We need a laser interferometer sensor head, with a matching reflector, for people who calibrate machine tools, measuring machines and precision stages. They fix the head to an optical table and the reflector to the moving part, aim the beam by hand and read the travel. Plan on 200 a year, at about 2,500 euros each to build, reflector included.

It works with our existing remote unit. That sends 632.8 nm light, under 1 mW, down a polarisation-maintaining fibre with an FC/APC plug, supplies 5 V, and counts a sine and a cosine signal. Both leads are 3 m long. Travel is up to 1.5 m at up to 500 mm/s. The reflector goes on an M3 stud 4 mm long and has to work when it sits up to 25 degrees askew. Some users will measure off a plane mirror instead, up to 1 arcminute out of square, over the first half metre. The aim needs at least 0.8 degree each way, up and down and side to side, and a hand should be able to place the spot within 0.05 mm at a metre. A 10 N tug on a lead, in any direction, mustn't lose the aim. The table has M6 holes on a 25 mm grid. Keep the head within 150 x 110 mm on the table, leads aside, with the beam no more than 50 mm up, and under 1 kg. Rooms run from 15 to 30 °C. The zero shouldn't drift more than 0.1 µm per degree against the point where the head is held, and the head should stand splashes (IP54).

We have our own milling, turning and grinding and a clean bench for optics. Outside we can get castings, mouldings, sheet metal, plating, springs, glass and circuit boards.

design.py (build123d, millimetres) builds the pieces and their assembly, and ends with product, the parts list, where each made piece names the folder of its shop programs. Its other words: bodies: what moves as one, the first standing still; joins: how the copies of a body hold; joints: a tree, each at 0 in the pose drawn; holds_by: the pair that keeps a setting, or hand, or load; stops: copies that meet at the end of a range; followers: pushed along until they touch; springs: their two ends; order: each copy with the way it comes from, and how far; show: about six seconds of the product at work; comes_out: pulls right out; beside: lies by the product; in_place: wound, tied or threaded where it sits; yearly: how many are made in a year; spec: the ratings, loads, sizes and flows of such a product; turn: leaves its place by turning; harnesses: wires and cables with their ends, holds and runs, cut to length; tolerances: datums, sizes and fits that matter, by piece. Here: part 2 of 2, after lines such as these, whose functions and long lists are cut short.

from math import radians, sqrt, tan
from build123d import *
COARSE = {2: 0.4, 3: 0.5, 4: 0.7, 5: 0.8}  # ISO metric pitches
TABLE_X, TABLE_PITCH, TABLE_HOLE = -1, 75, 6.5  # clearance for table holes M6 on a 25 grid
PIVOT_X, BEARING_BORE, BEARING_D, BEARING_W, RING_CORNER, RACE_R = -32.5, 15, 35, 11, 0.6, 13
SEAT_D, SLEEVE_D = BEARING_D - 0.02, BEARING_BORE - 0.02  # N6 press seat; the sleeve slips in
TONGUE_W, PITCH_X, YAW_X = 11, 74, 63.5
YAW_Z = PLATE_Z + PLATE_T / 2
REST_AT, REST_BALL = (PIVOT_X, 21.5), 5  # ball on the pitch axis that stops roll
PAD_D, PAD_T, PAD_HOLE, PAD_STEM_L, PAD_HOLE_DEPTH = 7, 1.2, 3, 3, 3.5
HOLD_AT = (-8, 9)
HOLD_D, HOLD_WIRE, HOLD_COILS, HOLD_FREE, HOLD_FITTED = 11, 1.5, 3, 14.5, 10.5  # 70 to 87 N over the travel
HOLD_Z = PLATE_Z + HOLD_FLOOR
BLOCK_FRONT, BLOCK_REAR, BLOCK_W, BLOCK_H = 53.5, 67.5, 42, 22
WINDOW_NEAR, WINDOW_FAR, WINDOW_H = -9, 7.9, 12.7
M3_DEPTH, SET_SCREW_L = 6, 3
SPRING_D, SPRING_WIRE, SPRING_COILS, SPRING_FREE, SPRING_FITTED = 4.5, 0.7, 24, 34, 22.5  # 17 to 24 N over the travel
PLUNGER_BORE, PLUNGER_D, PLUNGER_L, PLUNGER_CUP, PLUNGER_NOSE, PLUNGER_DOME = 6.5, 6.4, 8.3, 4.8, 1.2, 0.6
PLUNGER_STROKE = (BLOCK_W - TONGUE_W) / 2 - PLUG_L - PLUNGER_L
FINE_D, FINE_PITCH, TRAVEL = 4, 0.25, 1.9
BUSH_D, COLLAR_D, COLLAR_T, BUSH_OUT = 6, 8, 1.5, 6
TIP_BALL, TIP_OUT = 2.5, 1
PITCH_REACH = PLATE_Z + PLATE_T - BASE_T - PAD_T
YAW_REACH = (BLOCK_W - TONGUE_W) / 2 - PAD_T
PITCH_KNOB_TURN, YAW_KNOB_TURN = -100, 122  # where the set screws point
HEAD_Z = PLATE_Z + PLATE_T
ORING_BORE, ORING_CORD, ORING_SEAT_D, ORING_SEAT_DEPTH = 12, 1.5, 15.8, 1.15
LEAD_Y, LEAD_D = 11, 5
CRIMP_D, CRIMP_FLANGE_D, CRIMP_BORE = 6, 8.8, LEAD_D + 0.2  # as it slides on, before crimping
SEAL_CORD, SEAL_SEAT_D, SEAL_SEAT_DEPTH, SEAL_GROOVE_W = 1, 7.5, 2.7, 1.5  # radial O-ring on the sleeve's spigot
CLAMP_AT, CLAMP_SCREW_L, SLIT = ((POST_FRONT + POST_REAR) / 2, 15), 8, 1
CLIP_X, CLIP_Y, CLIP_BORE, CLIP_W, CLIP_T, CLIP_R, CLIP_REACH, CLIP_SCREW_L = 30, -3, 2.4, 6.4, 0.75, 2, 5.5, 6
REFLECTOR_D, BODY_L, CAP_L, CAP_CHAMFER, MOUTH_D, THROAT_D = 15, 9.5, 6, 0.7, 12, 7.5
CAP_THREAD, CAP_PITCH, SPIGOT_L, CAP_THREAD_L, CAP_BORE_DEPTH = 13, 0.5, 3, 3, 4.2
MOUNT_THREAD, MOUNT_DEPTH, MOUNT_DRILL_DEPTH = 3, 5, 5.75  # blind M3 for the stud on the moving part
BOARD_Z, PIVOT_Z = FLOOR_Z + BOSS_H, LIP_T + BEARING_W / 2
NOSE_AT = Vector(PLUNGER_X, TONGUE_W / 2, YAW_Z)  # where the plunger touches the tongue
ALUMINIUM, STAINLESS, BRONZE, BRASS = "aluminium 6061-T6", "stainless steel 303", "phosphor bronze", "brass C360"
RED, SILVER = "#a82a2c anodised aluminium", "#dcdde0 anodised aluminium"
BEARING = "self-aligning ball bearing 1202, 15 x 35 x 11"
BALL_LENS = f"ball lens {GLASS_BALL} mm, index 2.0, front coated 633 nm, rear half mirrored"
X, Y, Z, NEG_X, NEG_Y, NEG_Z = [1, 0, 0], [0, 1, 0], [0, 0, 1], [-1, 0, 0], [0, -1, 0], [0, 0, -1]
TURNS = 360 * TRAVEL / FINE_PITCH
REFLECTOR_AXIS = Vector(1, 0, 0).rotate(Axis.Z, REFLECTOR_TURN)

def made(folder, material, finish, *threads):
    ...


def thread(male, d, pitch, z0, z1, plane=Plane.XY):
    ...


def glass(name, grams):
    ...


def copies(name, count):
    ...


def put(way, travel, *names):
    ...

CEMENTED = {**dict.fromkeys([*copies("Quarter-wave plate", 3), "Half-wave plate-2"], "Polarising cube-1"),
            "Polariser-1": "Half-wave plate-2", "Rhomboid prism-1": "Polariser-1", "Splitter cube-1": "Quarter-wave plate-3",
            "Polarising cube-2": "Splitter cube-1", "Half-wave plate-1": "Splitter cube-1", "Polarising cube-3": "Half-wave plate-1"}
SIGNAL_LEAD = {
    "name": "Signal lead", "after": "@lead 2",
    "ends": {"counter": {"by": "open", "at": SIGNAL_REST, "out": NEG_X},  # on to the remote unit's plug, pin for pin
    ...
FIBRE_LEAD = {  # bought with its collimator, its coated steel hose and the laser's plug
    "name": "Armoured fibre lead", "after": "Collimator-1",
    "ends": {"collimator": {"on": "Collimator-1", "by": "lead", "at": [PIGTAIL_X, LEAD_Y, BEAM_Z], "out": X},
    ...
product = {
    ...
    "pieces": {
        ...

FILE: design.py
        "Reflector body": made("reflector_body", ALUMINIUM, SILVER, thread(True, CAP_THREAD, CAP_PITCH, BODY_L, BODY_L + SPIGOT_L)),
        "Reflector cap": made("reflector_cap", ALUMINIUM, RED, thread(False, CAP_THREAD, CAP_PITCH, 0, SPIGOT_L)),
        "Bearing outer ring": {"bought": BEARING, "material": "steel", "finish": "steel", "grams": 28},
        "Bearing inner ring": {"bought": BEARING, "material": "steel", "finish": "steel", "grams": 21},
        "Pivot screw": {"bought": "ISO4762 M5x12"},  # tightened to 3 N m
        "Head screw": {"bought": "ISO4762 M4x16"},
        "Block screw": {"bought": "ISO4762 M3x10"},
        "Carrier screw": {"bought": "ISO4762 M3x10"},
        "Board screw": {"bought": "ISO4762 M2x6"},
        "Lid screw": {"bought": "ISO10642 M2x6", "finish": "stainless steel"},
        "Knob set screw": {"bought": "ISO4026 M3x3", "finish": "stainless steel"},
        "Clamp screw, thread lock": {"bought": f"ISO4762 M2x{CLAMP_SCREW_L}"},  # tightened to 0.1 N m
        "Drag screw, thread lock": {"bought": "nylon-tipped set screw M3 x 3", "material": "steel", "finish": "blackened steel", "grams": 0.1,
                                    "threads": [thread(True, 3, COARSE[3], 0, -SET_SCREW_L)]},  # set to 20 N mm at the knob
        "Ball tip": {"bought": f"BALL {TIP_BALL}"},
        "Rest ball": {"bought": f"BALL {REST_BALL}"},
        "Roll stop ball": {"bought": f"BALL {REST_BALL}"},
        "Insert O-ring": {"bought": f"ORING {ORING_BORE}x{ORING_CORD}"},
        "Gland seal": {"bought": f"ORING {CRIMP_D}x{SEAL_CORD}"},
        "Cable clip": {"bought": f"nylon P-clip for {CLIP_BORE} dia, {CLIP_W} wide, M3", "material": "PA6", "finish": "black plastic", "grams": 0.1},
        "Clip screw, thread lock": {"bought": f"ISO4762 M3x{CLIP_SCREW_L}"},  # tightened to 0.1 N m
        "Collimator": {"bought": "pigtailed fibre collimator 4 x 18, f 4.5, focused at 633 nm, pointing within 3 mrad, "
                                 "on 3 m of armoured polarisation-maintaining fibre with FC/APC plug",
                       "material": "stainless steel", "finish": "stainless steel", "grams": 1.2},
        "Rhomboid prism": glass(f"rhomboid prism 5 x 5, offset {LEAD_Y}, coated 633 nm", 0.7),
        "Window": glass("wedged window 8 x 1, coated 633 nm", 0.1),
        "Polariser": glass("glass polariser 5 x 5 x 1, axis along the upright edge", 0.1),  # the plate after it turns the light to 45 degrees
        "Polarising cube": glass("polarising beamsplitter cube 5 mm, 633 nm", 0.3),
        "Splitter cube": glass("non-polarising 50:50 beamsplitter cube 5 mm", 0.3),
        "Quarter-wave plate": glass("quartz quarter-wave plate 5 x 5 x 1, 633 nm, axis at 45 degrees", 0.1),
        "Half-wave plate": glass("quartz half-wave plate 5 x 5 x 1, 633 nm, axis at 22.5 degrees", 0.1),
        "Reference ball": glass(BALL_LENS, 1.4),
        "Reflector ball": glass(BALL_LENS, 1.4),
        "Photodiode": {"bought": "silicon PIN photodiode, clear side-looker, leads at 2.54", "material": "epoxy", "finish": "clear", "grams": 0.1},
    },
    "bodies": {
        "base": ["Base-1"],
        "head": ["Tilt plate-1", "Bearing inner ring-1", "Pivot sleeve-1", "Pivot spacer-1", "Pivot screw-1", "Contact pad-2",
                 "Rest ball-1", "Roll stop ball-1", "Bush-1", "Drag screw, thread lock-1", "Housing-1", *copies("Head screw", 3),
                 "Front insert-1", "Window-1", "Side insert-1", *copies("Insert O-ring", 2), *copies("Gland seal", 2),
                 *copies("Crimp sleeve", 2), *copies("Gland nut", 2), "Fibre potting-1", "Cable clip-1", "Clip screw, thread lock-1",
                 "Optics carrier-1", *copies("Carrier screw", 3), "Collimator-1", "Clamp screw, thread lock-1",
                 "Polarising cube-1", *CEMENTED, "Reference ball-1", "Preamplifier board-1",
                 *copies("Photodiode", 4), *copies("Board screw", 4), "Lid gasket-1", "Lid-1", *copies("Lid screw", 4)],
        "pitch knob": ["Pitch screw-1", "Ball tip-1", "Knob-1", "Knob set screw-1"],
        "yaw knob": ["Yaw screw-1", "Ball tip-2", "Knob-2", "Knob set screw-2"],
        "yaw plunger": ["Plunger-1"],
    },
    "joins": [
        ["Bearing outer ring-1", "Base-1", "press"],  # with retaining compound; the hold-down spring keeps it on its lip
        ["Bush-1", "Tilt plate-1", "glue"], ["Bush-2", "Adjuster block-1", "glue"],  # a press fit would close the fine thread
        ["Contact pad-1", "Base-1", "glue"], ["Contact pad-2", "Tilt plate-1", "glue"], ["Contact pad-3", "Base-1", "glue"],
        ["Rest ball-1", "Tilt plate-1", "glue"], ["Roll stop ball-1", "Tilt plate-1", "glue"],
        ["Ball tip-1", "Pitch screw-1", "glue"], ["Ball tip-2", "Yaw screw-1", "glue"], ["Window-1", "Front insert-1", "glue"],
        ["Reflector ball-1", "Reflector body-1", "glue"], ["Reflector cap-1", "Reflector body-1", "glue"],
        ["Fibre potting-1", "Crimp sleeve-1", "glue"],
        ["Optics carrier-1", "Collimator-1", "clamp"],
        *[[optic, neighbour, "glue"] for optic, neighbour in CEMENTED.items()],
        *[[optic, "Optics carrier-1", "glue"] for optic in ("Polarising cube-1", "Splitter cube-1", "Rhomboid prism-1", "Reference ball-1")],
        *[[diode, "Preamplifier board-1", "solder"] for diode in copies("Photodiode", 4)],
    ],
    "joints": [
        {"name": "pivot", "type": "ball", "on": "base", "moves": "head", "at": [PIVOT_X, 0, PIVOT_Z], "axis": Z,
         "range": {"tilt": [-1.2, 1.2], "lean": [-1.2, 0.2], "turn": [-1.3, 1.3]}},
        {"name": "pitch", "type": "screw", "on": "head", "moves": "pitch knob", "at": [PITCH_X, 0, HEAD_Z], "axis": Z,
         "pitch": FINE_PITCH, "range": [-TURNS, 360 * (PITCH_REACH + BUSH_OUT) / FINE_PITCH], "comes_out": True,
         "holds_by": ["Drag screw, thread lock-1", "Pitch screw-1"]},
        {"name": "yaw", "type": "screw", "on": "base", "moves": "yaw knob", "at": [YAW_X, -BLOCK_W / 2, YAW_Z], "axis": NEG_Y,
         "pitch": FINE_PITCH, "range": [-TURNS, 360 * (YAW_REACH + BUSH_OUT) / FINE_PITCH], "comes_out": True,
         "holds_by": ["Drag screw, thread lock-2", "Yaw screw-1"]},
        {"name": "yaw return", "type": "slide", "on": "base", "moves": "yaw plunger", "at": NOSE_AT, "axis": Y,
         "range": [WINDOW_NEAR + PAD_T + TONGUE_W / 2, PLUNGER_STROKE]},
    ],
    "stops": [{"joint": "pitch", "at": -TURNS, "between": ["Knob-1", "Bush-1"]},
              {"joint": "yaw", "at": -TURNS, "between": ["Knob-2", "Bush-2"]},
              {"joint": "pivot.lean", "at": -1.2, "between": ["Roll stop ball-1", "Bearing outer ring-1"]}],
    "followers": [  # all these contacts are greased
        {"joint": "pivot.tilt", "between": ["Ball tip-1", "Contact pad-1"], "toward": 1},
        {"joint": "pivot.lean", "between": ["Rest ball-1", "Contact pad-3"], "toward": 1},
        {"joint": "pivot.turn", "between": ["Contact pad-2", "Ball tip-2"], "toward": -1},
        {"joint": "yaw return", "between": ["Plunger-1", "Tilt plate-1"], "toward": -1},
    ],
    "springs": [{"copy": "Hold-down spring-1", "from": ["head", [*HOLD_AT, HOLD_Z]], "to": ["base", [*HOLD_AT, HOLD_Z + HOLD_FITTED]]},
                {"copy": "Return spring-1", "from": ["yaw plunger", NOSE_AT + (0, PLUNGER_NOSE, 0)],
                 "to": ["base", NOSE_AT + (0, PLUNGER_NOSE + SPRING_FITTED, 0)]}],
    "harnesses": [SIGNAL_LEAD, FIBRE_LEAD],
    "order": [
        {"put": ["Base-1"]},
        put(Z, 20, "Bearing outer ring-1", "Bearing inner ring-1"),
        put(Z, 15, "Contact pad-1", "Contact pad-3"),
        put(NEG_Z, 20, "Pivot sleeve-1"),
        put(Z, 10, "Pivot spacer-1"),
        {"group": "plate", "steps": [{"put": ["Tilt plate-1"]}, put(Z, 15, "Bush-1"), put(NEG_Y, 10, "Contact pad-2"),
                                     put(NEG_Z, 10, "Rest ball-1", "Roll stop ball-1")]},
        put(Z, 20, "@plate"),
        put(NEG_Z, 25, "Pivot screw-1"),
        put(Z, 15, "Hold-down spring-1"), put(Z, 30, "Spring stud, thread lock-1"),
        {"group": "block", "steps": [{"put": ["Adjuster block-1"]}, put(NEG_Y, 15, "Bush-2")]},
        put(Z, 30, "@block"),
        put(NEG_Z, 20, *copies("Block screw", 2)),
        put(Y, 25, "Plunger-1"), put(Y, 25, "Return spring-1"), put(Y, 15, "Spring plug, thread lock-1"),
        {"group": "pitch screw", "steps": [{"put": ["Pitch screw-1"]}, put(NEG_Z, 10, "Ball tip-1"), put(Z, 20, "Knob-1"),
                                           put(Vector(X).rotate(Axis.Z, PITCH_KNOB_TURN), 10, "Knob set screw-1")]},
        put(Z, 25, "@pitch screw"),
        {"group": "yaw screw", "steps": [{"put": ["Yaw screw-1"]}, put(Y, 10, "Ball tip-2"), put(NEG_Y, 20, "Knob-2"),
                                         put(Vector(X).rotate(Axis.Y, -YAW_KNOB_TURN), 10, "Knob set screw-2")]},
        put(NEG_Y, 30, "@yaw screw"),
        put(NEG_Y, 10, "Drag screw, thread lock-1"), put(Z, 20, "Drag screw, thread lock-2"),
        {"group": "prisms", "steps": [{"put": ["Polarising cube-1"]}, *[put(Z, 15, optic) for optic in CEMENTED]]},
        {"group": "optics", "steps": [{"put": ["Optics carrier-1"]}, put(Z, 15, "@prisms"), put(Z, 15, "Reference ball-1")]},
        # nut and sleeve are threaded on each lead at the bench, over the collimator or the cores' contacts
        {"group": "lead 1", "steps": [{"put": ["Gland nut-1"]}, put(NEG_X, 25, "Crimp sleeve-1"), put(X, 70, "Collimator-1"),
                                      {"put": ["Fibre potting-1"], "in_place": "poured"}, put(NEG_X, 55, "Gland seal-1")]},
        {"group": "lead 2", "steps": [{"put": ["Gland nut-2"]}, put(NEG_X, 25, "Crimp sleeve-2"), put(NEG_X, 25, "Gland seal-2")]},
        {"group": "detector", "steps": [{"put": ["Preamplifier board-1"]}, put(NEG_Z, 10, *copies("Photodiode", 4))]},
        {"group": "window", "steps": [{"put": ["Front insert-1"]}, put(X, 10, "Window-1")]},
        {"group": "sensor", "steps": [
            {"put": ["Housing-1"]}, put(NEG_X, 10, "Insert O-ring-1"), put(NEG_X, 15, "@window"),
            put(Z, 30, "@optics"), put(Z, 35, *copies("Carrier screw", 3)),
            # the cores take their plug's shell and the clip above the rim, and are stowed before the bare fibre comes in
            put(X, 30, "@lead 2"), put(Z, 30, "Cable clip-1"), put(Z, 35, "Clip screw, thread lock-1"),
            # the collimator leads the way in; the whole lead is turned for most light, then nut and clamp are tightened
            put(X, 70, "@lead 1"), put(Z, 20, "Clamp screw, thread lock-1"),
            put(Z, 20, "@detector"), put(Z, 15, *copies("Board screw", 4)),
            put(NEG_Y, 10, "Insert O-ring-2"), put(NEG_Y, 15, "Side insert-1"),
            put(Z, 10, "Lid gasket-1"), put(Z, 10, "Lid-1"), put(Z, 10, *copies("Lid screw", 4))]},
        put(Z, 50, "@sensor"),
        put(Z, 45, *copies("Head screw", 3)),
        {"group": "reflector", "steps": [{"put": ["Reflector body-1"]}, put(REFLECTOR_AXIS, 15, "Reflector ball-1"),
                                         put(REFLECTOR_AXIS, 15, "Reflector cap-1")]},
        put(Z, 20, "@reflector"),
    ],
    "show": [{"move": {"pitch": -TURNS}, "seconds": 1}, {"move": {"pitch": TURNS}, "seconds": 1.5}, {"move": {"pitch": 0}, "seconds": 0.75},
             {"move": {"yaw": -TURNS}, "seconds": 1}, {"move": {"yaw": TURNS}, "seconds": 1.5}, {"move": {"yaw": 0}, "seconds": 0.75}],
    "tolerances": {"Base": {"features": [{"at": [PIVOT_X + SEAT_D / 2, 0, PIVOT_Z], "size": "JS6"}]}},
    "beside": ["Reflector body-1", "Reflector ball-1", "Reflector cap-1"],
    "spec": {"mates": [["Base-1", "table holes M6", [TABLE_X, 0, 0], NEG_Z], ["Base-1", f"holes {TABLE_PITCH}"], ["Reflector body-1", f"M{MOUNT_THREAD}"]],
             "work": [{"drive": "pitch", "by": "finger", "out": "pivot.tilt", "travel": 2},
                      {"drive": "yaw", "by": "finger", "out": "pivot.turn", "travel": 2}],
             "volts": 5, "watts": 0.1, "ip": 54, "range_c": [15, 30], "grams": 750},
}
